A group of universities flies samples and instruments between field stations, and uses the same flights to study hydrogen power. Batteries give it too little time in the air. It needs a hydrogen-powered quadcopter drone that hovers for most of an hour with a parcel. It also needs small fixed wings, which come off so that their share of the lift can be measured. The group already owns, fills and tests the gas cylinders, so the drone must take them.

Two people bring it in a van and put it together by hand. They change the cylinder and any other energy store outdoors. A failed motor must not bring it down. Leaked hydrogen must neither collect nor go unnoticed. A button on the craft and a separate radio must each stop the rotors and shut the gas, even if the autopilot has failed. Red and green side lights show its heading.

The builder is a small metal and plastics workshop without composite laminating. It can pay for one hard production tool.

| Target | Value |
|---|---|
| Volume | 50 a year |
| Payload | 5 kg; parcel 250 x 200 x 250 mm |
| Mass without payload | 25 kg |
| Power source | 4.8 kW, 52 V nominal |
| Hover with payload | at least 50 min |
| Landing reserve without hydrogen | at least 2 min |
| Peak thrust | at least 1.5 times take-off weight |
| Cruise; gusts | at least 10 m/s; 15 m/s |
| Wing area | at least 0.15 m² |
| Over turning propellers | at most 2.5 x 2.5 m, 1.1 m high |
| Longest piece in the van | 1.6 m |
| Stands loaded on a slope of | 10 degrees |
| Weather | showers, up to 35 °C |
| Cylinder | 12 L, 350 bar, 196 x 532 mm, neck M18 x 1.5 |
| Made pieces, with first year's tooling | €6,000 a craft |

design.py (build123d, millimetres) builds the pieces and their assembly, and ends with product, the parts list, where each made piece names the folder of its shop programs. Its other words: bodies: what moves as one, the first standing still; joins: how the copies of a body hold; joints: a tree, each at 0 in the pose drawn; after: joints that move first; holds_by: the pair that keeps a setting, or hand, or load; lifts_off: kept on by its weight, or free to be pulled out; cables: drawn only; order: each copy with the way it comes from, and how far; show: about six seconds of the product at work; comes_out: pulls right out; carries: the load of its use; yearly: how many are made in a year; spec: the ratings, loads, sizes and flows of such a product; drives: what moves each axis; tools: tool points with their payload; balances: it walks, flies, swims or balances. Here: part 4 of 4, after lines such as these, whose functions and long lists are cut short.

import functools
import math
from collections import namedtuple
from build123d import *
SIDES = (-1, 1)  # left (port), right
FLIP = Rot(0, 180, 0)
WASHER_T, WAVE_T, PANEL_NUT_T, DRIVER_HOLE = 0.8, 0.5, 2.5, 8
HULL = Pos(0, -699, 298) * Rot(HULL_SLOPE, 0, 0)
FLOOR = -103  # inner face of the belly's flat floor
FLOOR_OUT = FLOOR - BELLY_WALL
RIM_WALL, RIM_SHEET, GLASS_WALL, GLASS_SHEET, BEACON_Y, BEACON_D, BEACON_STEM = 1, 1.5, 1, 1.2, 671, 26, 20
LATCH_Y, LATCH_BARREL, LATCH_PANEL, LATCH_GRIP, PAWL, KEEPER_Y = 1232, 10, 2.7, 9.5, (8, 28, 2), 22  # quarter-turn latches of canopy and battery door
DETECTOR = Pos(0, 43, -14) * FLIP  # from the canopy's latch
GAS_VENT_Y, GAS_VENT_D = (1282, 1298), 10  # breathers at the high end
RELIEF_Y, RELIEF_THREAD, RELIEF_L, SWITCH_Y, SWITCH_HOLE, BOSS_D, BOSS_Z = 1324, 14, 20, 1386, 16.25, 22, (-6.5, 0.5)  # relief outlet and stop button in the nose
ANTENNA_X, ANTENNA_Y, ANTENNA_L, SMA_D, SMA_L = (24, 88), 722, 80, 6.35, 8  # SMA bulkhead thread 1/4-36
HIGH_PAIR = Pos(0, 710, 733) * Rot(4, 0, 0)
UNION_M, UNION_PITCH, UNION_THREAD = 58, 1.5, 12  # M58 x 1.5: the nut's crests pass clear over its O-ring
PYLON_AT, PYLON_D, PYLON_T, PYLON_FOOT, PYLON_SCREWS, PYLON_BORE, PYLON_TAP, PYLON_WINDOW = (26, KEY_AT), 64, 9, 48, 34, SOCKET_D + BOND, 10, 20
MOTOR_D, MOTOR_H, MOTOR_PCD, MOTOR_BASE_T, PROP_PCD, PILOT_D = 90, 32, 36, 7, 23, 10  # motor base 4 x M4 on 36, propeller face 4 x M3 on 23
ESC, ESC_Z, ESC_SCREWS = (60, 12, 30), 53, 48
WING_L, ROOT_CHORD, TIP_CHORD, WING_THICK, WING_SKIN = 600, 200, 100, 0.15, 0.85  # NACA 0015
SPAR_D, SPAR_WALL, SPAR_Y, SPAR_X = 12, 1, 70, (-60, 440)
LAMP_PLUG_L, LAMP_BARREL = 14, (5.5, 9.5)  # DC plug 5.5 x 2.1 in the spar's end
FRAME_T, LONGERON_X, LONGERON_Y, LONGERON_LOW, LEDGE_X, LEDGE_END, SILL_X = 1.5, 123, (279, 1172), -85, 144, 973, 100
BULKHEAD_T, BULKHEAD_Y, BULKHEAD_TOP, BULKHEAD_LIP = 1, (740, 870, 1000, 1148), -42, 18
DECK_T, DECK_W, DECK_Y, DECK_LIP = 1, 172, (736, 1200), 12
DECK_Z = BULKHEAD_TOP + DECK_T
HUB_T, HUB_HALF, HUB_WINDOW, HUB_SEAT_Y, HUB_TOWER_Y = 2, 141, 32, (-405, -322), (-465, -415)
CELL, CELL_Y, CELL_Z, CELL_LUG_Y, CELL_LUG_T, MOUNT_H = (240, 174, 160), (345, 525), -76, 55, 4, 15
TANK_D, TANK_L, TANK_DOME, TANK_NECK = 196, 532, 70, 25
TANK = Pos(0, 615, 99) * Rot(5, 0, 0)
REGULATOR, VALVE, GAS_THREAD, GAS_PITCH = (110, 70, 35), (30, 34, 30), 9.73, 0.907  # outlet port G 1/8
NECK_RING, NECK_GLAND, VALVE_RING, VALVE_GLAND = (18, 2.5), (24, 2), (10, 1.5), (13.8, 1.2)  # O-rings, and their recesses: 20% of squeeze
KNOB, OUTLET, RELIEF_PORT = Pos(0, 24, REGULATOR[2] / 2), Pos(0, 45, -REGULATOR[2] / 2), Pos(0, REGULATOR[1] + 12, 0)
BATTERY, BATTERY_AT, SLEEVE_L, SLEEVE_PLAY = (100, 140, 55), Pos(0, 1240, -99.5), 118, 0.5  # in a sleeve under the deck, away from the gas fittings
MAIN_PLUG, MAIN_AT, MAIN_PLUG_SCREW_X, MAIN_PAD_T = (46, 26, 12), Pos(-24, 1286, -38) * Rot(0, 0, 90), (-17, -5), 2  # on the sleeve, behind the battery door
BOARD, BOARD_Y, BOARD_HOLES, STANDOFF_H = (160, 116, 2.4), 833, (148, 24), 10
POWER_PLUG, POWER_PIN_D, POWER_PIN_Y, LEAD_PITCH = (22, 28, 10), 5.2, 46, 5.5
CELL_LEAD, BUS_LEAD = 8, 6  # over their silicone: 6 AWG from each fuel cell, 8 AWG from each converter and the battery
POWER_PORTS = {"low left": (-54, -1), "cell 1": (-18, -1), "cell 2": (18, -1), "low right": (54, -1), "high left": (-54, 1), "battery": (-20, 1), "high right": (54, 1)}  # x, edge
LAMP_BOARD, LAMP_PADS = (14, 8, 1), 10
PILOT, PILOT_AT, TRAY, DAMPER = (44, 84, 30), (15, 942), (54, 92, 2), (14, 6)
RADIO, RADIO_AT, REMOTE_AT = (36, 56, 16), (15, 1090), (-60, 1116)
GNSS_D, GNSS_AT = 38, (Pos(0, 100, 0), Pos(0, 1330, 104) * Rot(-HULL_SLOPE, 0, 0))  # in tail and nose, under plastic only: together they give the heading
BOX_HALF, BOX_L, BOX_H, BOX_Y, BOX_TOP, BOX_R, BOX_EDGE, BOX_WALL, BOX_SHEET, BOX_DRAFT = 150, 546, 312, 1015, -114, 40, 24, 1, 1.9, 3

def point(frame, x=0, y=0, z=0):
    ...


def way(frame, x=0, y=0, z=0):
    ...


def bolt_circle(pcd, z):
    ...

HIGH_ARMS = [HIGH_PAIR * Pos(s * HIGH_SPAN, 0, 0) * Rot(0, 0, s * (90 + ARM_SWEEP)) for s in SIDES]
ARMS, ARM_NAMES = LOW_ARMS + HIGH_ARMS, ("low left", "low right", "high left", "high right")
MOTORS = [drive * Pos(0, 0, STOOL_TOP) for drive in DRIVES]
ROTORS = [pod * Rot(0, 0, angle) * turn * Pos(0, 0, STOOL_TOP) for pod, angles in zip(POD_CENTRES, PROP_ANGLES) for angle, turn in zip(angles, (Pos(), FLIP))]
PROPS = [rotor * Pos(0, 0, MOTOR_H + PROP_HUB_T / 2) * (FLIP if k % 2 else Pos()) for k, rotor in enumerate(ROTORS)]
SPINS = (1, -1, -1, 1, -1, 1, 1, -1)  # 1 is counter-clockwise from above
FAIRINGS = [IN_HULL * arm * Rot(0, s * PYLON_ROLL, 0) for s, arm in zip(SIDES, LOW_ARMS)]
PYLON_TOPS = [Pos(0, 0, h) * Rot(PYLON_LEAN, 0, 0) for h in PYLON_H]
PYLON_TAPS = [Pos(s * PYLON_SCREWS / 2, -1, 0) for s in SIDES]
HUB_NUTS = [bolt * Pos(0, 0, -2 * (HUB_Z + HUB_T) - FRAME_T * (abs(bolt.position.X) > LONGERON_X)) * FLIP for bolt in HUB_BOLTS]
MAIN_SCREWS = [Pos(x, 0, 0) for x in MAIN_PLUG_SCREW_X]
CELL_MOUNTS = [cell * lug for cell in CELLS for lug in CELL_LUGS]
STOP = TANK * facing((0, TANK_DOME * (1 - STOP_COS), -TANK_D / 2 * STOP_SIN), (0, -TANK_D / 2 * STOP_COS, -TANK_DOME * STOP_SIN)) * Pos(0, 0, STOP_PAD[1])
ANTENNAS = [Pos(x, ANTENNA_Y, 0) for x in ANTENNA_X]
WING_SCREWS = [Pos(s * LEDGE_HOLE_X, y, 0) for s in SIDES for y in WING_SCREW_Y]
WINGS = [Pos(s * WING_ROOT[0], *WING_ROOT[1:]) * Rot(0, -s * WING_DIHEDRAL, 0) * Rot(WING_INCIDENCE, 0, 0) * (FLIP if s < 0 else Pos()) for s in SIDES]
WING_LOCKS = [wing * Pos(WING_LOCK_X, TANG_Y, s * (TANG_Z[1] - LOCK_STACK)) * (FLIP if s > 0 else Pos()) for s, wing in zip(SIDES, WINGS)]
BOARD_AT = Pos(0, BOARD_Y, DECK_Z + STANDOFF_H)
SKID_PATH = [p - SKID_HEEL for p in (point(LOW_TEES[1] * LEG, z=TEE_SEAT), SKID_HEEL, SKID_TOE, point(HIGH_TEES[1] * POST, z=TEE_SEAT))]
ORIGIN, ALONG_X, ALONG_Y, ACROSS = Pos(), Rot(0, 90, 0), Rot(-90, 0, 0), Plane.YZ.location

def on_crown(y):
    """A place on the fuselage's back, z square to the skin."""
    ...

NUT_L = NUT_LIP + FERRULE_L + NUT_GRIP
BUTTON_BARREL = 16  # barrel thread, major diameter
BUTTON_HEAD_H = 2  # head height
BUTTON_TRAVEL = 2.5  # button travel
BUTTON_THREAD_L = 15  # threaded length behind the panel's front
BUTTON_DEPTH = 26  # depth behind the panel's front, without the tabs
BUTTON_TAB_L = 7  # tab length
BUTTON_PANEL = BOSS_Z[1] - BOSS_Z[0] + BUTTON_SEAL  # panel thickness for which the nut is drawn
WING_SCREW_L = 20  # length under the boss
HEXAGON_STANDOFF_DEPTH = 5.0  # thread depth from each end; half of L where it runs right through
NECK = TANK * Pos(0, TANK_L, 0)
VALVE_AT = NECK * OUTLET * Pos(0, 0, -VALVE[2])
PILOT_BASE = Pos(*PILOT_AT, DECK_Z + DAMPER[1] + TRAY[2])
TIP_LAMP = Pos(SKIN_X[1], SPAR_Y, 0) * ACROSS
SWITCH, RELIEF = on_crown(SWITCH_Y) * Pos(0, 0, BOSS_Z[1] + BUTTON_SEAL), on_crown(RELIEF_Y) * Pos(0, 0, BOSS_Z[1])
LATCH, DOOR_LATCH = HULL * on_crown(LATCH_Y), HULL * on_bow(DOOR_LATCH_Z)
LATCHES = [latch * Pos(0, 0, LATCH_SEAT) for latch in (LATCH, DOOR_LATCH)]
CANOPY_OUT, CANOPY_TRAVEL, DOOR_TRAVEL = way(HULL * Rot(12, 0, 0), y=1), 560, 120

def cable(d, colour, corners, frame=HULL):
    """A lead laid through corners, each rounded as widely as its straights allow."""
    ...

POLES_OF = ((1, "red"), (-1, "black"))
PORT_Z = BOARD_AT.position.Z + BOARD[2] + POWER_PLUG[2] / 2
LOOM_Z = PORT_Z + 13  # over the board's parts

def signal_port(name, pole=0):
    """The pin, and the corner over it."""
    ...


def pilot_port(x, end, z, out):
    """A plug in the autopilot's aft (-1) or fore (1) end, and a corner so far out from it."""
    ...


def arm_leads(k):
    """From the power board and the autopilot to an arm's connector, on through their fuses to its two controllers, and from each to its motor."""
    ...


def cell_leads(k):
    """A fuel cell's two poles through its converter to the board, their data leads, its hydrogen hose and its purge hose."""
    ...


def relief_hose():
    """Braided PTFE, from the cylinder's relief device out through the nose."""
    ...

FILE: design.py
def battery_leads(pole, colour, d):
    """From the battery to the main plug, and on to the board, where the poles are soldered in, or to the autopilot."""
    fixed, free = (point(MAIN_AT, s * MAIN_PLUG[0] / 2, -7 * pole, MAIN_PLUG[2] / 2) for s in SIDES)
    terminal, loop = point(BATTERY_AT, 18 + 14 * pole, BATTERY[1] / 2, BATTERY[2] - 12), Vector(0, 26, 0)
    pin = point(BOARD_AT, POWER_PORTS["battery"][0] + pole * LEAD_PITCH, POWER_PIN_Y, BOARD[2])
    aft = [pin, pin + (0, 0, 20), pin + (0, 24, 20), (fixed.X, pin.Y + 60, PORT_Z)] if pole else [*pilot_port(-10, 1, 13, 30), (fixed.X, 1050, LOOM_Z), (fixed.X, 1080, PORT_Z)]
    return [cable(d, colour, [*aft, (fixed.X, DECK_Y[1], PORT_Z), fixed - loop, fixed]), cable(d, colour, [free, free + loop, terminal + loop, terminal])]


def pair_leads(pole, colour):
    """One pole of the battery, the gas valve, the autopilot's supply and the three lamps."""
    pad, off = pole * LAMP_PADS / 2, pole * 1.2
    leads = [*battery_leads(pole, colour, BUS_LEAD),
             cable(1.3, colour, [*signal_port("valve", pole), (-31 + off, 990, -17), (-31 + off, 1135, -17), (-46 + off, 1178, -17), (-46 + off, 1182, 72), point(VALVE_AT, 3 * pole, -8, -25), point(VALVE_AT, 3 * pole, -8)]),
             cable(1.6, colour, [*signal_port("autopilot", pole), point(PILOT_BASE, -1.25 * pole, -19, 25 + 1.5 * pole)]),
             cable(1.2, colour, [*signal_port("beacon", pole), (108 + off, 812, 8), (112 + off, 660, 120), (45 + off, 640, 182), point(on_crown(BEACON_Y), pad, -25, -5),
                                 point(on_crown(BEACON_Y), pad, 0, -5), point(on_crown(BEACON_Y), pad)])]
    for wing, name in zip(WINGS, ("lamp left", "lamp right")):
        spar = lambda *xs: [point(wing, x, SPAR_Y + 2 * pole) for x in xs]
        leads.append(cable(1.2, colour, [*signal_port(name, pole), *spar(SPAR_X[0] - 2 * LAMP_PLUG_L, SPAR_X[0] - LAMP_PLUG_L)]))
        leads.append(cable(1.2, colour, [*spar(SPAR_X[0] + LAMP_PLUG_L, SPAR_X[1] + 10), point(wing * TIP_LAMP, pad, 0, -20), point(wing * TIP_LAMP, pad)]))
    return leads


def sensor_leads():
    """From the autopilot to the radio, both satellite receivers, the cylinder's pressure transducer and the battery's monitor."""
    port = lambda y, z, out: [point(PILOT_BASE, -PILOT[0] / 2 - far, y, z) for far in (0, out)]
    receiver = lambda k, end: [point(GNSS_AT[k], 0, end * (GNSS_D / 2 + out), 5) for out in (20, 0)]
    routes = [pilot_port(0, 1, 5, RADIO_AT[1] - PILOT_AT[1] - (RADIO[1] + PILOT[1]) / 2),
              [*port(10, 3, 70), (-84, 935, -18), (-104, 890, -12), (-104, 815, -12), (-118, 770, 14), (-150, 730, 14), (-147, 275, 14), *receiver(0, 1)],
              [*pilot_port(8, 1, 13, 190), (23, 1270, -10), (10, 1275, 95), *receiver(1, -1)],
              [*port(32, 3, 31), (-38, 1170, -30), (-52, 1228, -30), (-68, 1228, 140), *(point(NECK, -REGULATOR[0] / 2 - out, 24) for out in (16, 0))]]
    return [cable(2.5, "grey", route) for route in routes] + battery_leads(0, "grey", 2.5)


def safety_leads():
    """From the power board to the stop button, the stop receiver and the hydrogen detector."""
    detector, radio_z = on_crown(LATCH_Y) * DETECTOR, DECK_Z + RADIO[2] / 2
    routes = [[*signal_port("switch"), (41, 990, -28), (41, 1200, -28), (30, 1290, 0), *(point(SWITCH, z=-BUTTON_DEPTH - BUTTON_TAB_L - out) for out in (20, 0))],
              [*signal_port("remote"), (-62, 990, LOOM_Z), *((REMOTE_AT[0] - 10, REMOTE_AT[1] - RADIO[1] / 2 - out, radio_z) for out in (25, 0))],
              [*signal_port("detector"), (63, 880, LOOM_Z), (63, 1010, LOOM_Z), (66, 1140, -26), (92, 1186, -22), (92, 1215, 110), point(detector, z=35), point(detector, z=10)]]
    return [cable(2.5, "grey", route) for route in routes]


def antenna_leads():
    """Coaxial, through the bulkheads and up through the deck to the stop receiver and the radio."""
    low, radio_z = (FLOOR + BULKHEAD_TOP) / 2, DECK_Z + RADIO[2] / 2
    ends = ([(12, 760, low), (-14, 1015, low), *((REMOTE_AT[0] + 10, REMOTE_AT[1] - RADIO[1] / 2 - out, radio_z) for out in (28, 0))],
            [(62, 760, low), (62, 1030, low), *((RADIO_AT[0] + RADIO[0] / 2 + out, RADIO_AT[1], radio_z) for out in (28, 0))])
    return [cable(2.5, "black", [point(antenna, z=FLOOR_OUT + SMA_L), point(antenna, z=low), *end]) for antenna, end in zip(ANTENNAS, ends)]


# ---------------------------------------------------------------- product

def copies(name, count, batch=0):
    """The names of the batch-th lot of so many copies."""
    return [f"{name}-{batch * count + i + 1}" for i in range(count)]


def put(names, direction=None, travel=60, **words):
    step = {"put": names if isinstance(names, list) else [names], **words}
    return step if direction is None else {**step, "from": list(direction), "travel": travel}


def group(name, *steps):
    return {"group": name, "steps": list(steps)}


def lock_pin(n):
    return [f"Lock pin-{n}", f"Lock pin ring-{n}"]


UP, FORE, RIGHT, HUB_UP = way(HULL, z=1), way(HULL, y=1), Vector(1, 0, 0), way(HIGH_PAIR, z=1)
HANDS = ("left", "right")
TUBES, SOCKETS = copies("Low arm", 2) + copies("High arm", 2), copies("Low socket", 2) + copies("High socket", 2)
TEES, CAPS = copies("Leg tee", 2) + [f"Post tee {hand}-1" for hand in HANDS], copies("Leg cap", 2) + copies("Post cap", 2)
ROTOR_NAMES = [f"{arm} {level}" for arm in ARM_NAMES for level in ("upper", "lower")]
PROP_NAMES = [f"Propeller {'CCW' if spin > 0 else 'CW'}-{SPINS[:k + 1].count(spin)}" for k, spin in enumerate(SPINS)]
FEET = [name for where, count in (("Rear", 2), ("Middle", 2), ("Front", 2), ("Tail", 1), ("Nose", 1)) for name in copies(f"{where} foot", count)]
MOUNT_PARTS = ("Mount lower plate", "Mount rubber", "Mount upper plate")
LENSES = ("Red tip lens-1", "Green tip lens-1")
CARRIERS = [f"Plug carrier {code}-1" for code in "ABCD"]


def socket_group(k):
    """An arm's socket, with its code pin; the receptacle and its leads come out through the mouth after two screws."""
    n, out = k + 1, way(ARMS[k], y=-1)
    return group(f"socket {n}", put(SOCKETS[k]), group(f"carrier {n}", put(f"Receptacle carrier-{n}"), put(copies("Receptacle insert", 2, k), out, 10), put(f"Code pin-{n}", out, 20)),
                 put(f"@carrier {n}", out, 110), put(f"Arm receptacle-{n}", out, 110), put(copies("Receptacle screw", 2, k), out, 110))


def cover_steps(k, name, out, travel, *steps):
    """A cover is built with its latch and slid home; the pawl is then set against its keeper from inside."""
    n, top = k + 1, way(LATCHES[k], z=1)
    return [group(name, *steps, put([f"Latch housing-{n}", f"Latch knob-{n}"], top, 25), put(f"Latch nut-{n}", -top, 15)), put(f"@{name}", out, travel), put(f"Latch pawl-{n}", -top, 10)]


def frame_steps():
    steps = [put(copies("Bulkhead", 4)), put("Deck-1", UP), put(copies("Deck rivet", 6), UP, 20),
             put("Tail saddle-1", -FORE), put("Stop pad-1", way(HULL * STOP, z=-1), 20), put("Nose saddle-1", UP),
             put(copies("Saddle screw", 4), path=[list(UP * -18), list(FORE * 30), list(UP * -80)]), put(copies("Washer", 4, 1), UP, 10),
             put(copies("Saddle nut", 4), UP, 10), put(copies("Saddle liner", 2), UP),
             put(copies("Standoff", 4), UP, 20), put(copies("Board screw", 4), -UP, 20),
             group("board", put("Power board-1"), put(copies("Power connector", 6), UP, 20)), put("@board", path=[list(UP * 15), list(FORE * 20), list(UP * 60)]), put(copies("Board screw", 4, 1), UP, 20),
             put(copies("Damper", 4), UP), put("Avionics tray-1", UP), put("Autopilot-1", UP), put("Radio-1", UP)]
    for k, s in enumerate(SIDES):
        steps += [group(f"side {HANDS[k]}", put(f"Longeron {HANDS[k]}-1"), put(copies("Converter nut", 2, k), RIGHT * s, 10), put(f"Boost converter-{k + 1}", RIGHT * -s),
                        put(copies("Converter screw", 2, k), RIGHT * -s, 40)),
                  put(f"@side {HANDS[k]}", RIGHT * s), put(copies("Frame rivet", 8, k), RIGHT * s, 20)]
    steps += [put(copies("Clinch nut", 12), -UP, 10), put("Cross beam-1", -UP)]
    for k, s in enumerate(SIDES):
        steps += [put(copies("Beam screw", 2, k), RIGHT * -s, 20), put(copies("Beam nut", 2, k), RIGHT * s, 15)]
    steps += [put("Lower hub plate-1", way(HIGH_PAIR, y=1, z=0.2), 200), put(copies("Hub rivet", 4), HUB_UP, 20)]
    for k, arm in enumerate(HIGH_ARMS):
        steps += [socket_group(k + 2), group(f"root {HANDS[k]}", put(f"@socket {k + 3}"), put(copies("Hub clamp", 2, k), way(arm, y=1), 80), put(f"Key dowel-{k + 3}", -HUB_UP, 20)),
                  put(f"@root {HANDS[k]}", HUB_UP, 100)]
    nuts = [put(f"Hub nut-{i + 1}", path=[list(HUB_UP * -max(10, p.position.Z + 22)), list(FORE * 300)]) for i, p in enumerate(HUB_NUTS)]
    return steps + [put("Upper hub plate-1", HUB_UP), put(copies("Hub bolt", 8), HUB_UP, 90), *nuts, put(copies("Hub rivet", 10)[4:], HUB_UP, 20),
                    put("Stop receiver-1", path=[list(UP * 3), list(FORE * 150)])]


def shell_group():
    beacon, latch, relief, switch, *vents = (way(HULL * on_crown(y), z=1) for y in (BEACON_Y, LATCH_Y, RELIEF_Y, SWITCH_Y, *GAS_VENT_Y))
    return group("shell", put("Upper shell-1"), group("beacon", put("Beacon lens-1"), put("Lamp board-3", -beacon, 15)), put("@beacon", beacon, 20),
                 group("latch", put("Latch block-1"), put("Hydrogen detector-1", -latch, 20)), put("@latch", -UP, 260), *(put(f"Breather-{i + 1}", out, 15) for i, out in enumerate(vents)),
                 put("Relief boss-1", -relief, 260), put("Relief outlet-1", relief, 30), put("Relief nut-1", -relief, 260),
                 group("nose receiver", put("Receiver shelf-1"), put("Satellite receiver-2", way(HULL * GNSS_AT[1], z=1), 20)), put("@nose receiver", -UP, 160),
                 put("Switch boss-1", -switch, 260), put("Switch seal-1", switch, 20), put(["Arming switch-1", "Switch button-1"], switch), put("Switch nut-1", -switch, 260),
                 put(FEET, -UP, 40), put(copies("Foot insert", 8), -UP, 15), *(put(f"Root collar {hand}-1", way(arm, y=-1)) for hand, arm in zip(HANDS, HIGH_ARMS)),
                 *cover_steps(0, "canopy", CANOPY_OUT, CANOPY_TRAVEL, put("Canopy rim-1"), put("Canopy-1", -UP, 100), put("Canopy seal-1", -UP, 100), put("Canopy tongue-1", -UP)))

def store_steps():
    """Battery and cylinder go in by the ways that they are exchanged by in service: through the doorway, and tilted through the canopy's opening."""
    tank = HULL * TANK
    return [put("Battery-1", FORE, 240), put("Battery strap-1", in_place="threaded"), *cover_steps(1, "door", FORE, DOOR_TRAVEL, put("Battery door-1")),
            group("cylinder", put("Hydrogen cylinder-1"), put("Neck ring-1", way(tank, y=1)), put(["Regulator-1", "Regulator knob-1"], way(tank, y=1)),
                  put("Valve ring-1", way(tank, z=-1)), put("Gas valve-1", way(tank, z=-1))),
            put("@cylinder", way(tank * Rot(19, 0, 0), y=1), 750, turn={"at": list(point(HULL, 0, 697, 212)), "axis": [1, 0, 0], "angle": 19}),
            put(copies("Tank strap", 2), in_place="threaded")]


def hull_steps():
    steps = [put("Belly-1"), put("Door keeper-1", UP), put(copies("Antenna", 2), -UP), put(copies("Antenna nut", 2), UP), put(copies("Lead clip", 2), UP), put(copies("Duct", 2), UP, 150),
             group("sleeve", put("Battery sleeve-1"), put("Main plug-1", UP), put(copies("Main plug screw", 2), -UP, 80)), put("@sleeve", UP, 120),
             group("frame", *frame_steps()), put("@frame", UP, 220),
             put(copies("Rail spacer", 6), -UP), put(["Rail left-1", "Rail right-1"], -UP), put(copies("Rail screw", 6), -UP, 40), put(copies("Rail nut", 6), UP, 15)]
    for k, hand in enumerate(HANDS):
        # A low root is built on the bench, where the socket lines up its pylons, and is screwed on while its epoxy is wet; four screws take it off again
        up, n = way(HULL * FAIRINGS[k], z=1), k + 1
        steps += [socket_group(k), group(f"low root {hand}", put(f"Pylon fairing {hand}-1"), put([f"Outer pylon-{n}", f"Inner pylon-{n}"], up, 140),
                                         put(f"@socket {n}", way(ARMS[k], y=-1), 100), put(f"Key dowel-{n}", way(ARMS[k], z=-1), 20)),
                  put(f"@low root {hand}", -up), put(copies("Outer pylon screw", 2, k) + copies("Inner pylon screw", 2, k), UP, 120)]
    return steps + [put("Seam shelf-1", path=[list(UP * 0.5), list(FORE * -250), list(UP * 150)]), put("Seam bow-1", UP), put([name for part in MOUNT_PARTS for name in copies(part, 8)], UP),
                    put(copies("Fuel cell", 2), UP, 180), put(copies("Mount nut", 8), UP, 15),
                    group("wing carrier", put("Spar bridge-1"), *(put(f"Wing socket {hand}-1", RIGHT * s, 70) for hand, s in zip(HANDS, SIDES)),
                          *(put(f"Lamp jack-{k + 1}", way(HULL * wing, x=-1), 20) for k, wing in enumerate(WINGS))),
                    put("@wing carrier", UP), put(copies("Washer", 4), UP, 15), put(copies("Ledge screw", 4), UP, 25), put("Satellite receiver-1", UP),
                    *store_steps(), shell_group(), put("@shell", UP, 260), put(copies("Foot screw", 8), -UP, 130)]


def arm_steps(k):
    n, up, inward, steps = k + 1, way(ARMS[k], z=1), way(ARMS[k], y=1), []
    levels = ((2 * k, up), (2 * k + 1, -up))
    for i, out in levels:
        steps.append(group(f"drive {i + 1}", put(f"Motor stool-{i + 1}"), put(copies("Stool nut", 2, i), -out, 10), put([f"Motor {part}-{i + 1}" for part in ("base", "stator", "bell")] + copies("Motor bearing", 2, i), out),
                           put(copies("Motor screw", 4, i), -out), put(f"Motor controller-{i + 1}", -out), put(copies("Controller screw", 2, i), inward, 25),
                           put(f"Controller fuse-{i + 1}", -out)))
    steps.append(group(f"plug {n}", put(CARRIERS[k]), put(f"Arm plug-{n}", inward, 30)))
    covers = [step for i, out in levels for step in (put(f"Pod shell-{i + 1}", out, 130), put(copies("Shell screw", 2, i), out, 35))]
    return steps + [group(f"arm {n}", put(TUBES[k]), put(f"Ferrule-{n}", inward, 120), put(f"Nut ring-{n}", inward, 120), put(f"Union nut-{n}", -inward, 760), put(f"@plug {n}", inward),
                          put(copies("Pod clamp", 2, k), -inward, 110), put(f"Pod dowel-{n}", -up, 20), *(put(f"Arm grommet-{i + 1}", out, 15) for i, out in levels), *(put(f"@drive {i + 1}", out) for i, out in levels),
                          put(copies("Pod bolt", 4, k), up, 100), put(copies("Pod nut", 4, k), -up, 15), *covers),
                    put(f"@arm {n}", -inward, 110)]


def wing_steps(k):
    n, hand, out, top = k + 1, HANDS[k], way(HULL * WINGS[k], x=1), way(HULL * WINGS[k], z=1)
    return [group(f"wing {hand}", put(f"Wing root {hand}-1"), put([f"Wing spar-{n}", f"Wing peg-{n}"], out, 100), put(f"Lamp plug-{n}", -out, 25), put(f"Inner rib-{n}", out, 230), put(f"Outer rib-{n}", out),
                  put(f"Wing skin B-{n}", -top), put(f"Tip rib-{n}", top), put(f"Wing skin A-{n}", top), put(f"Lamp board-{n}", out), put(LENSES[k], out)),
            put(f"@wing {hand}", out, 80), put(lock_pin(n), way(HULL * WING_LOCKS[k], z=1), 40)]


def skid_steps(k):
    hand, vertical = HANDS[k], Vector(0, 0, 1)
    mirror_x = lambda v: Vector(SIDES[k] * v.X, v.Y, v.Z).normalized()
    steps = [group(f"skid {hand}", put(f"Skid {hand}-1"), put(TEES[k], mirror_x(SKID_PATH[0] - SKID_PATH[1])), put(TEES[k + 2], mirror_x(SKID_PATH[3] - SKID_PATH[2])),
                   *(put(copies("Tee insert", 2, i), way(ARMS[i], z=1), 15) for i in (k, k + 2))), put(f"@skid {hand}", -vertical)]
    for i in (k, k + 2):
        steps += [put(CAPS[i], way(ARMS[i], z=1)), *(put(copies(name, 2, i), way(ARMS[i], z=1), 40) for name in ("Tee washer", "Tee screw"))]
    return steps


def box_steps():
    return [group("box", put("Box half-1"), put("Box strip-1", RIGHT), put(copies("Cargo eye", 2), UP, 20), put("Cargo strap-1", in_place="threaded"),
                  put("Box half-2", RIGHT), put("Box rim-1", UP), put("Box runner-1", -RIGHT), put("Box runner-2", RIGHT)),
            put("@box", FORE, 500), put(lock_pin(3), -RIGHT, 40), put(lock_pin(4), RIGHT, 40)]


def propeller_steps(i):
    out = way(ROTORS[i], z=1)
    return [put(PROP_NAMES[i], out, 30), put(f"Propeller plate-{i + 1}", out, 20), put(copies("Propeller screw", 4, i), out, 25)]


def joined(how, first, *others):
    return [[other, first, how] for other in others]


def all_joins():
    """Glue is epoxy, or solvent cement between ABS and ASA. Every tool-driven screw and stud without a lock nut has thread locker"""
    joins = joined("glue", "Belly-1", "Seam shelf-1", "Seam bow-1", *copies("Bulkhead", 4), *copies("Duct", 2), *copies("Lead clip", 2), "Battery sleeve-1", "Door keeper-1")
    joins += joined("glue", "Upper shell-1", *FEET, "Latch block-1", "Beacon lens-1", "Relief boss-1", "Switch boss-1", "Receiver shelf-1", *copies("Breather", 2), *(f"Root collar {hand}-1" for hand in HANDS))
    joins += joined("glue", "Deck-1", "Battery sleeve-1") + joined("glue", "Box strip-1", *copies("Cargo eye", 2))
    joins += joined("glue", "Canopy-1", "Canopy rim-1", "Canopy tongue-1") + joined("solder", "Power board-1", *copies("Power connector", 6))
    # These are stuck on with foam tape or their own adhesive faces, and peel off for changing
    joins += joined("glue", "Deck-1", "Radio-1", "Stop receiver-1", *copies("Damper", 4)) + joined("glue", "Avionics tray-1", "Autopilot-1", *copies("Damper", 4))
    joins += joined("glue", "Seam shelf-1", "Satellite receiver-1") + joined("glue", "Receiver shelf-1", "Satellite receiver-2") + joined("glue", "Latch block-1", "Hydrogen detector-1")
    joins += joined("glue", "Canopy rim-1", "Canopy seal-1") + joined("glue", "Tail saddle-1", "Stop pad-1") + [[f"Controller fuse-{i + 1}", f"Motor stool-{i + 1}", "glue"] for i in range(8)]
    # The straps are buckled or hook-and-loop, not knotted
    joins += joined("tie", "Battery-1", "Battery strap-1") + joined("tie", "Battery sleeve-1", "Battery strap-1") + joined("tie", "Hydrogen cylinder-1", *copies("Tank strap", 2))
    joins += [["Cargo strap-1", eye, "tie"] for eye in copies("Cargo eye", 2)]
    # The inserts are knurled and melted in, and the clinch nuts lock in an undercut
    joins += [[f"Foot insert-{i + 1}", foot, "press"] for i, foot in enumerate(FEET)]
    joins += [[f"Clinch nut-{i + 1}", f"Longeron {HANDS[p.position.X > 0]}-1", "press"] for i, p in enumerate(CELL_MOUNTS + WING_SCREWS)]
    joins += [join for i in range(8) for join in joined("press", f"Motor stool-{i + 1}", *copies("Stool nut", 2, i))]
    # Lamp boards and tip lenses are set in silicone, which peels for changing
    joins += joined("glue", "Beacon lens-1", "Lamp board-3")
    for k, hand in enumerate(HANDS):
        n, saddle = k + 1, ("Tail saddle-1", "Nose saddle-1")[k]
        ribs = [f"Wing root {hand}-1", f"Inner rib-{n}", f"Outer rib-{n}", f"Tip rib-{n}"]
        joins += joined("glue", saddle, f"Saddle liner-{n}") + joined("tie", saddle, f"Tank strap-{n}")
        joins += joined("glue", f"Wing skin A-{n}", f"Wing skin B-{n}", *ribs) + joined("glue", f"Wing skin B-{n}", *ribs) + joined("glue", f"Wing spar-{n}", *ribs[:3])
        joins += joined("glue", ribs[0], f"Wing peg-{n}") + joined("glue", ribs[3], f"Lamp board-{n}", LENSES[k])
        joins += joined("glue", f"Skid {hand}-1", TEES[k], TEES[k + 2]) + joined("glue", f"Box half-{n}", "Box strip-1", "Box rim-1", f"Box runner-{n}")
        joins += joined("glue", SOCKETS[k], f"Outer pylon-{n}", f"Inner pylon-{n}", f"Pylon fairing {hand}-1") + joined("press", f"Inner pylon-{n}", f"Key dowel-{n}")
        joins += joined("press", f"Longeron {hand}-1", *copies("Converter nut", 2, k))
        # The hub clamps are drawn shut on retaining compound: friction alone would hold only 1.3 times the arm's bending
        joins += [join for how in ("clamp", "glue") for join in joined(how, SOCKETS[k + 2], *copies("Hub clamp", 2, k))] + joined("press", f"Hub clamp-{2 * k + 1}", f"Key dowel-{n + 2}")
        joins += joined("glue", f"Wing socket {hand}-1", "Spar bridge-1", f"Lamp jack-{n}") + joined("glue", f"Wing spar-{n}", f"Lamp plug-{n}")
        joins += joined("snap", f"Wing socket {hand}-1", f"Lock pin-{n}") + joined("snap", f"Box runner-{n}", f"Lock pin-{n + 2}")  # a pin's catch is a sprung ball
    for k, tube in enumerate(TUBES):
        n, in_arm, in_socket = k + 1, CARRIERS[k], f"Receptacle carrier-{k + 1}"
        joins += joined("glue", tube, f"Ferrule-{n}", in_arm) + joined("glue", in_arm, f"Arm plug-{n}") + joined("glue", in_socket, SOCKETS[k], f"Code pin-{n}")
        joins += joined("press", in_socket, *copies("Receptacle insert", 2, k))
        joins += joined("clamp", tube, *copies("Pod clamp", 2, k), TEES[k], CAPS[k])
        joins += joined("press", f"Pod clamp-{2 * k + 1}", f"Pod dowel-{n}") + joined("press", TEES[k], *copies("Tee insert", 2, k))
    return joins


def made(material, finish, *names, **words):
    return {name: {"folder": name.lower().replace(" ", "_"), "material": material, "finish": finish, **words} for name in names}


def bought(name, finish, material, grams, **words):
    return {"bought": name, "finish": finish, "material": material, "grams": grams, **words}


def threads(places, d, pitch, start, end, male=False):
    return [{"male": male, "d": d, "pitch": pitch, "from": list(point(p, z=start)), "to": list(point(p, z=end))} for p in places]


DARK, BLACK = "#3a3a3c paint", "black anodised"
PEAK_THRUST, GUST_LIFT = 73, 25  # newtons: each rotor at its peak, 1.75 times the 33.7 kg of craft and payload in all, each wing in a gust at 15 m/s
DETENT_PIN = "detent pin 5 x 20 with ring, stainless, 12 kN double shear"
MOTOR = "brushless outrunner motor 8110, 100 KV, 12 to 14S 60 V, 29 A 1400 W"
MOUNT, PUSH_BUTTON = "rubber buffer mount 15 x 15 M4, two studs 10 mm", "panel push button 16 mm, latching, changeover contact, 3 A"
GAS_REGULATOR = "hydrogen regulator 350 bar to 0.6 bar, M18 x 1.5, with hand valve, fill port, piped relief device and pressure transducer"
QUARTER_TURN = "quarter-turn cam latch M10 with captive wing knob and detent"
ANTENNA, RELIEF_FITTING = "whip antenna 80 long on an SMA bulkhead socket", "bulkhead vent fitting M14 x 1 with hose coupling and blow-off rain cap"

product = {
    "name": "Hydrogen-powered coaxial quadcopter drone",
    "yearly": 50,
    "pieces": {
        **made("ABS", DARK, "Upper shell", "Belly", "Wing skin A", "Wing skin B"),
        **made("ABS", "black plastic", "Seam shelf", "Seam bow", "Inner rib", "Outer rib", "Tip rib", "Avionics tray", "Box runner"),
        **made("ABS", "#1f6fe0 paint", "Canopy rim"),
        **made("PC", "smoked clear", "Canopy"),
        **made("ASA", "#e4e1dc plastic", "Box half", "Box rim"),
        **made("ABS", "#e4e1dc plastic", "Box strip"),
        **made("ASA", DARK, "Pod shell"),
        **made("PA12", DARK, "Pylon fairing left", "Pylon fairing right", "Root collar left", "Root collar right", "Wing root left", "Wing root right",
               "Leg tee", "Post tee left", "Post tee right", "Leg cap", "Post cap", "Battery door"),
        **made("PA12", "dark grey plastic", "Canopy tongue", "Latch block", "Wing socket left", "Wing socket right", "Tail saddle", "Nose saddle", "Duct",
               "Rear foot", "Middle foot", "Front foot", "Tail foot", "Nose foot", "Lead clip", "Door keeper", "Battery sleeve", "Switch boss", "Relief boss",
               "Receiver shelf", "Cargo eye", "Receptacle carrier", *(f"Plug carrier {code}" for code in "ABCD")),
        **made("resin", "#2ee08a plastic", "Beacon lens"),
        **made("resin", "#ff2a45 plastic", "Red tip lens", folder="tip_lens"),
        **made("resin", "#2ee08a plastic", "Green tip lens", folder="tip_lens"),
        **made("aluminium 5052-H32", "aluminium", "Longeron left", "Longeron right", "Bulkhead", "Deck", "Motor stool"),
        **made("aluminium 5052-H32", BLACK, "Rail left", "Rail right"),
        **made("aluminium 6061-T6", BLACK, "Propeller plate", "Lower hub plate", "Upper hub plate"),
        **made("aluminium 6061-T6", "aluminium", "Cross beam", "Pod clamp", "Hub clamp", "Ferrule", "Wing peg"),
        **made("aluminium 7075-T6", "aluminium", "Wing spar", "Spar bridge"),
        **made("aluminium 6061-T6", "aluminium", "Outer pylon", threads=threads([PYLON_TOPS[0] * tap for tap in PYLON_TAPS], 4, 0.7, 0, -PYLON_TAP)),
        **made("aluminium 6061-T6", "aluminium", "Inner pylon", threads=threads([PYLON_TOPS[1] * tap for tap in PYLON_TAPS], 4, 0.7, 0, -PYLON_TAP)),
        **made("aluminium 6061-T6", BLACK, "Low socket", "High socket", threads=threads([ORIGIN], UNION_M, UNION_PITCH, 0, UNION_THREAD, True)),
        **made("aluminium 6061-T6", BLACK, "Union nut", threads=threads([ORIGIN], UNION_M, UNION_PITCH, NUT_L, NUT_L - UNION_THREAD)),
        **made("aluminium 6061-T6", DARK, "Low arm", "High arm", "Skid left", "Skid right"),
        **made("rubber EPDM", "black rubber", "Saddle liner"),
        **made("FR4", "green", "Power board", "Lamp board"),
        "Motor base": bought(MOTOR, BLACK, "aluminium", 45, threads=threads(bolt_circle(MOTOR_PCD, 0), 4, 0.7, 0, MOTOR_BASE_T)),
        "Motor stator": bought(MOTOR, "copper", "copper on silicon steel", 125),
        "Motor bearing": bought(MOTOR, "steel", "steel", 10),
        "Motor bell": bought(MOTOR, "aluminium", "aluminium and steel", 100, threads=threads(bolt_circle(PROP_PCD, MOTOR_H), 3, 0.5, 0, -7)),
        "Motor controller": bought("brushless speed controller 14S 60 V 40 A, sensorless, opto-isolated input", BLACK, "aluminium", 50, threads=threads([Pos(s * ESC_SCREWS / 2, 0, 0) * ALONG_Y for s in SIDES], 3, 0.5, 0, -8)),
        "Propeller CCW": bought("carbon propeller 28 x 9.2 inch, counter-clockwise", "#4a4a4d plastic", "carbon fibre", 85),
        "Propeller CW": bought("carbon propeller 28 x 9.2 inch, clockwise", "#4a4a4d plastic", "carbon fibre", 85),
        "Fuel cell": bought("air-cooled PEM fuel cell module 2400 W, 33 to 55 V, 73 A, with fan, purge valve, fuse and 16 mm2 screw clamps", "dark grey plastic", "aluminium", 3600),
        "Boost converter": bought("boost converter 2400 W, 30 to 55 V 80 A in, 57.4 V out, reverse blocking, with current limit input and 16 mm2 screw clamps", BLACK, "aluminium", 360),
        "Controller fuse": bought("in-line fuse 30 A 80 V, sleeved", "black plastic", "PA6", 3),
        "Hydrogen cylinder": bought("carbon-wound hydrogen cylinder 12 L, 350 bar, 196 x 532", "#5a6072 plastic", "carbon fibre", 3800, threads=threads([ALONG_Y], 18, 1.5, TANK_L - NECK_GLAND[1], TANK_L - 22)),
        "Regulator": bought(GAS_REGULATOR, "aluminium", "aluminium", 255, threads=threads([ALONG_Y], 18, 1.5, 0, -18, True) + threads([OUTLET], GAS_THREAD, GAS_PITCH, VALVE_GLAND[1], 9)),
        "Regulator knob": bought(GAS_REGULATOR, "red plastic", "PA6", 15),
        "Gas valve": bought("normally closed hydrogen solenoid valve G 1/8, 12 V 3 W, with two 6 mm push-in outlets and a plug", "stainless steel", "stainless steel", 60,
                            threads=threads([ORIGIN], GAS_THREAD, GAS_PITCH, VALVE[2], VALVE[2] + 7, True)),
        "Relief outlet": bought(RELIEF_FITTING, BLACK, "aluminium", 8, threads=threads([ORIGIN], RELIEF_THREAD, 1, 0, -12, True)),
        "Relief nut": bought(RELIEF_FITTING, BLACK, "aluminium", 0.7, threads=threads([ORIGIN], RELIEF_THREAD, 1, 0, PANEL_NUT_T)),
        "Breather": bought("breather plug 10 mm with a PTFE membrane that passes gas and stops rain", "black plastic", "PA6", 0.7),
        "Battery": bought("lithium polymer battery 14S 51.8 V 5 Ah 40C, with balancer, protection, fuse and thermistor", "blue plastic", "lithium polymer", 1650),
        "Battery strap": bought("hook-and-loop webbing strap 25 x 600", "black fabric", "fabric", 15),
        "Cargo strap": bought("webbing strap 25 x 1500 with cam buckle", "black fabric", "fabric", 40),
        "Tank strap": bought("webbing strap 25 x 750 with over-centre buckle", "black fabric", "fabric", 40),
        "Autopilot": bought("autopilot 5 V 2.5 W with three gyroscopes and barometer, on its carrier", "orange plastic", "ABS", 75),
        "Radio": bought("command and telemetry radio 5 V 1 W", BLACK, "aluminium", 35),
        "Stop receiver": bought("remote stop receiver 5 V 0.5 W with a latching changeover relay", BLACK, "aluminium", 25),
        "Antenna": bought(ANTENNA, "black plastic", "ABS", 8, threads=threads([ORIGIN], SMA_D, 0.706, 0, SMA_L, True)),
        "Antenna nut": bought(ANTENNA, "brass", "brass", 0.8, threads=threads([ORIGIN], SMA_D, 0.706, 0, PANEL_NUT_T)),
        "Satellite receiver": bought("satellite receiver with antenna, for moving-baseline heading, 5 V 0.3 W", "white plastic", "ABS", 25),
        "Hydrogen detector": bought("hydrogen leak detector 12 V 0.3 W with a contact that opens at 1%", "yellow plastic", "ABS", 8),
        "Arming switch": bought(PUSH_BUTTON, "stainless steel", "stainless steel 304", 13.7, threads=threads([ORIGIN], BUTTON_BARREL, 1, 0, -BUTTON_THREAD_L, True)),
        "Switch button": bought(PUSH_BUTTON, "red paint", "stainless steel 304", 2.3),
        "Switch nut": bought(PUSH_BUTTON, "nickel", "nickel brass", 2.4, threads=threads([ORIGIN], BUTTON_BARREL, 1, -BUTTON_PANEL, -BUTTON_PANEL - 3)),
        "Switch seal": bought("flat rubber ring 16 x 18 x 0.6, sold with the push button", "black rubber", "rubber", 0.1),
        "Arm plug": bought("blind-mate connector plug, 2 power poles 60 A and 4 signal pins", "yellow plastic", "PA6", 8),
        "Arm receptacle": bought("blind-mate connector socket, float mounted, 2 power poles 60 A and 4 signal pins", "yellow plastic", "PA6", 8),
        "Lamp plug": bought("DC plug 5.5 x 2.1, 12 V", "black plastic", "PA6", 2),
        "Lamp jack": bought("DC socket 5.5 x 2.1, 12 V", "black plastic", "PA6", 2),
        "Arm grommet": bought("soft cable grommet, bore 14, for an 18 mm hole in a 0.8 mm wall", "black rubber", "rubber", 1.1),
        "Main plug": bought("anti-spark connector pair, 8 mm pins, 110 A and 180 A peak, with 4 signal pins and two M3 inserts", "red plastic", "PA6", 35, threads=threads(MAIN_SCREWS, 3, 0.5, 0, 5)),
        "Mount lower plate": bought(MOUNT, "zinc steel", "zinc steel", 2.9, threads=threads([ORIGIN], 4, 0.7, 0, -10, True)),
        "Mount rubber": bought(MOUNT, "black", "rubber, 55 shore a", 2.4, flexible=True),
        "Mount upper plate": bought(MOUNT, "zinc steel", "zinc steel", 2.9, threads=threads([ORIGIN], 4, 0.7, MOUNT_H, MOUNT_H + 10, True)),
        "Tee screw": bought("wing screw M5 x 20, DIN 316, zinc steel", "blackened steel", "malleable iron and steel 4.6", 8.7, threads=threads([ORIGIN], 5, 0.8, 0, -WING_SCREW_L, True)),
        "Power connector": bought("XT90 board plug and socket, 90 A", "yellow plastic", "PA6", 14),
        "Damper": bought("self-adhesive silicone gel damper 14 x 6", "blue rubber", "silicone", 1),
        "Lock pin": bought(DETENT_PIN, "stainless steel", "stainless steel 304", 5.5),
        "Lock pin ring": bought(DETENT_PIN, "stainless steel", "stainless steel 304", 0.89),
        "Latch housing": bought(QUARTER_TURN, "black plastic", "PA6", 1, threads=threads([ORIGIN], LATCH_BARREL, 1, 0, 1 - LATCH_GRIP, True)),
        "Latch nut": bought(QUARTER_TURN, "zinc steel", "zinc steel", 1, threads=threads([ORIGIN], LATCH_BARREL, 1, 0, PANEL_NUT_T)),
        "Latch knob": bought(QUARTER_TURN, "black plastic", "PA6", 1.5),
        "Latch pawl": bought(QUARTER_TURN, "zinc steel", "zinc steel", 3.7),
        "Canopy seal": bought("self-adhesive EPDM foam tape 6 x 1.5", "black rubber", "foam", 2),
        "Stop pad": {"bought": "FOOT 20x3"},
        "Standoff": bought("hexagon standoff M3 x 10, female-female, 5.5 across flats, brass", "brass", "brass", 1.76, threads=threads([ORIGIN, Pos(0, 0, STANDOFF_H) * FLIP], 3, 0.5, 0, HEXAGON_STANDOFF_DEPTH)),
        "Rail spacer": bought("aluminium round spacer M4 x 20, plain, outside 8", "aluminium", "aluminium", 1.93),
        **{f"{where} rivet": {"bought": f"RIVET 3x{grip:g}", "material": "aluminium", "finish": "aluminium"}
           for where, grip in (("Frame", FRAME_T + BULKHEAD_T), ("Deck", BULKHEAD_T + DECK_T), ("Hub", FRAME_T + HUB_T))},
        **{name: {"bought": size} for name, size in (
            ("Beam screw", "ISO7380 M4x12"), ("Outer pylon screw", "ISO4762 M4x12"), ("Inner pylon screw", "ISO4762 M4x25"), ("Foot screw", "ISO4762 M4x10"), ("Main plug screw", "ISO7380 M3x6"),
            ("Washer", "ISO7089 M4"), ("Hub bolt", "ISO4762 M4x75"), ("Pod bolt", "ISO4762 M4x70"), ("Motor screw", "ISO7380 M4x8"),
            ("Controller screw", "ISO7380 M3x8"), ("Ledge screw", "ISO4762 M4x16"), ("Saddle screw", "ISO4762 M4x12"), ("Board screw", "ISO7380 M3x6"), ("Rail screw", "ISO7380 M4x30"),
            ("Converter screw", "ISO7380 M4x8"), ("Converter nut", "CLINCH M4"), ("Receptacle screw", "ISO7380 M3x6"), ("Receptacle insert", "INSERT M3x4"), ("Code pin", "ISO2338 4x30"),
            ("Key dowel", "ISO2338 4x12"), ("Pod dowel", "ISO2338 4x8"), ("Foot insert", "INSERT M4x8"), ("Tee insert", "INSERT M5x10"),
            ("Clinch nut", "CLINCH M4"), ("Stool nut", "CLINCH M3"), ("Nut ring", "ORING 52x1.5"), ("Neck ring", "ORING 18x2.5"), ("Valve ring", "ORING 10x1.5"),
            *((f"{where} nut", "ISO10511 M4") for where in ("Beam", "Hub", "Pod", "Saddle", "Rail", "Mount")))},
        "Tee washer": {"bought": "DIN137 M5", "finish": "blackened steel"},
        "Shell screw": {"bought": "ISO7380 M3x30", "finish": "blackened steel"},
        "Propeller screw": {"bought": "ISO7380 M3x16", "finish": "blackened steel"},
    },
    "bodies": {"frame": ["Belly-1"], "canopy": ["Canopy rim-1", "Canopy-1", "Canopy tongue-1", "Canopy seal-1", "Latch housing-1", "Latch nut-1"], "canopy latch": ["Latch knob-1", "Latch pawl-1"],
               "door": ["Battery door-1", "Latch housing-2", "Latch nut-2"], "door latch": ["Latch knob-2", "Latch pawl-2"],
               "hand wheel": ["Regulator knob-1"], "button": ["Switch button-1"],
               **{name: [f"Motor bell-{i + 1}", PROP_NAMES[i], f"Propeller plate-{i + 1}", *copies("Propeller screw", 4, i)] for i, name in enumerate(ROTOR_NAMES)}},
    "joins": all_joins(),
    "joints": [*({"name": name, "type": "hinge", "on": "frame", "moves": name, "at": list(motor.position), "axis": list(way(prop, z=1))} for name, motor, prop in zip(ROTOR_NAMES, MOTORS, PROPS)),
               # The canopy comes off by its knob for the hand valve and the cylinder's exchange, the door for the main plug and the battery. They have no track: a tongue is drawn from behind the skin
               *({"name": f"{cover} latch", "type": "hinge", "on": cover, "moves": f"{cover} latch", "at": list(latch.position), "axis": list(way(latch, z=1)), "range": [0, 90],
                  "holds_by": [f"Latch knob-{k + 1}", f"Latch housing-{k + 1}"]} for k, (cover, latch) in enumerate(zip(("canopy", "door"), LATCHES))),
               *({"name": cover, "type": "slide", "on": "frame", "moves": cover, "at": list(latch.position), "axis": list(out), "range": [0, travel], "after": {f"{cover} latch": 90},
                  "comes_out": True, "lifts_off": True} for cover, latch, out, travel in (("canopy", LATCH, CANOPY_OUT, CANOPY_TRAVEL), ("door", DOOR_LATCH, FORE, DOOR_TRAVEL))),
               # The hand valve is drawn open, and shuts in two turns
               {"name": "hand valve", "type": "hinge", "on": "frame", "moves": "hand wheel", "at": list(point(HULL * NECK * KNOB)), "axis": list(way(HULL * NECK, z=1)), "range": [-720, 0],
                "holds_by": ["Regulator knob-1", "Regulator-1"]},
               {"name": "arming", "type": "slide", "on": "frame", "moves": "button", "at": list(point(HULL * SWITCH, z=BUTTON_HEAD_H)), "axis": list(way(HULL * SWITCH, z=-1)), "range": [0, BUTTON_TRAVEL]}],
    # Box and wings (pins), arms (union nuts) and skids (wing screws) also come off by hand, the way they go on in the order; they have no joints here
    # 100 rpm/V gives 0.095 N m an ampere: 19 A steady, 29 A peak. At 33.7 kg a rotor hovers on 1.5 N m at 2820 rpm, and gives 73 N on 2.7 N m at 3750 rpm, for which it needs 48.3 V
    # Its blades then pass at 125 Hz; the motor first sways on its stool at about 160 Hz
    "drives": [{"joint": name, "by": [f"Motor stator-{i + 1}", f"Motor bell-{i + 1}"], "rated": 1.8, "peak": 2.7, "speed": 24000, "brake": False} for i, name in enumerate(ROTOR_NAMES)],
    "tools": [{"on": "Box half-1", "at": list(point(HULL, 0, BOX_Y, BOX_TOP - BOX_H)), "payload_kg": 5}],
    "carries": [{"on": copies("Box half", 2), "newtons": 50}],
    "balances": True,  # it flies; without power it stands on its skids, and with the payload tips at 15 degrees
    # Bus, 50 to 57.4 V: each fused fuel cell (2.4 kW at 33 V) feeds it through its own boost converter, 4.7 kW in all, and the fused battery floats on it.
    #   Each cell: a 6 AWG pair (73 A) with crimped ferrules to its converter, and an 8 AWG pair (47 A) from there to an XT90 on the board.
    #   The board measures the battery's current and tells both converters by their grey leads, which hold its charge to 5 A; its thermistor and cell monitor report through the main plug.
    #   Hover takes 3.4 kW empty and 4.3 kW with the whole payload, 33.7 kg, from the cells alone; the battery starts them, covers peaks and is the landing reserve.
    #   Cruise at 13 m/s takes about 3.3 kW, and lasts some 85 minutes on a cylinder. Peak is 220 A at 51 V, of which the battery gives 128 A through 8 AWG and the main plug.
    #   Each arm: a 70 A fuse and a power switch on the board, an XT90 and a 12 AWG pair (20 A in hover, 55 A peak) to its connector, then a 14 AWG pair with a 30 A fuse to each 40 A controller,
    #   and three phases to each motor. Each controller's isolated throttle comes from the autopilot by the grey lead through the same connector. There are no brakes or encoders.
    # 12 V, twice 0.6 A, from the power board: one for the three lamps (20 mA each, a fuse each, a plug in each wing root), one for the hydrogen detector and the gas valve (0.28 A).
    # 5 V, three times 0.6 A, from the power board: either of two carries the autopilot (0.5 A); the third feeds the stop receiver, and through the autopilot's carrier the radio,
    #   both satellite receivers and the cylinder's pressure transducer (0.44 A). Radio and stop receiver each have an antenna under the belly. There is no compass.
    # Gas: cylinder, hand valve, regulator, gas valve, a blue hose to each fuel cell, and a white purge hose out through the floor beside its warm air; the relief device is piped out through the nose.
    #   The gas valve is open only while the autopilot drives it, the detector's contact is closed and there is no stop.
    # Each fuel cell runs its own fan and purge valve, and reports to the autopilot by its grey lead.
    # Stop: the button on the nose, or the stop receiver from afar, opens all four arms' power switches and shuts the gas, without the autopilot. The craft is approached and left under the remote stop.
    #   A stop takes both contacts of a changeover, so no single lead or low rail stops the rotors in flight; the autopilot sees a broken lead, and then won't take off.
    #   The main plug, behind the battery door, takes the battery off the bus.
    # Grey leads have up to four cores and the autopilot's pair eight; the small plugs and the lacing of the looms aren't drawn
    "cables": [*(lead for k in range(4) for lead in arm_leads(k)), *cell_leads(0), *cell_leads(1), relief_hose(), *(lead for pole in POLES_OF for lead in pair_leads(*pole)),
               *sensor_leads(), *safety_leads(), *antenna_leads()],
    "order": [*hull_steps(), *(step for k in range(4) for step in arm_steps(k)), *skid_steps(0), *skid_steps(1), *wing_steps(0), *wing_steps(1), *box_steps(),
              *(step for i in range(8) for step in propeller_steps(i))],
    "show": [{"light": True, "seconds": 0.5},
             *({"move": {name: spin * angle + yaw for name, spin in zip(ROTOR_NAMES, SPINS)}, "seconds": seconds, "steady": True} for angle, yaw, seconds in ((360, 0, 1.5), (1800, 0, 2), (3240, 360, 2)))],
    "spec": {"grams": 25000,
             "volts": 52, "watts": 4800,
             "loads": [*({"on": f"Motor base-{i + 1}", "newtons": PEAK_THRUST, "way": list(way(PROPS[i], z=1)), "at": list(MOTORS[i].position)} for i in range(8)),
                       *({"on": f"Wing spar-{k + 1}", "newtons": GUST_LIFT, "way": list(UP), "at": list(point(HULL * wing, WING_L / 2, SPAR_Y))} for k, wing in enumerate(WINGS))]},
}
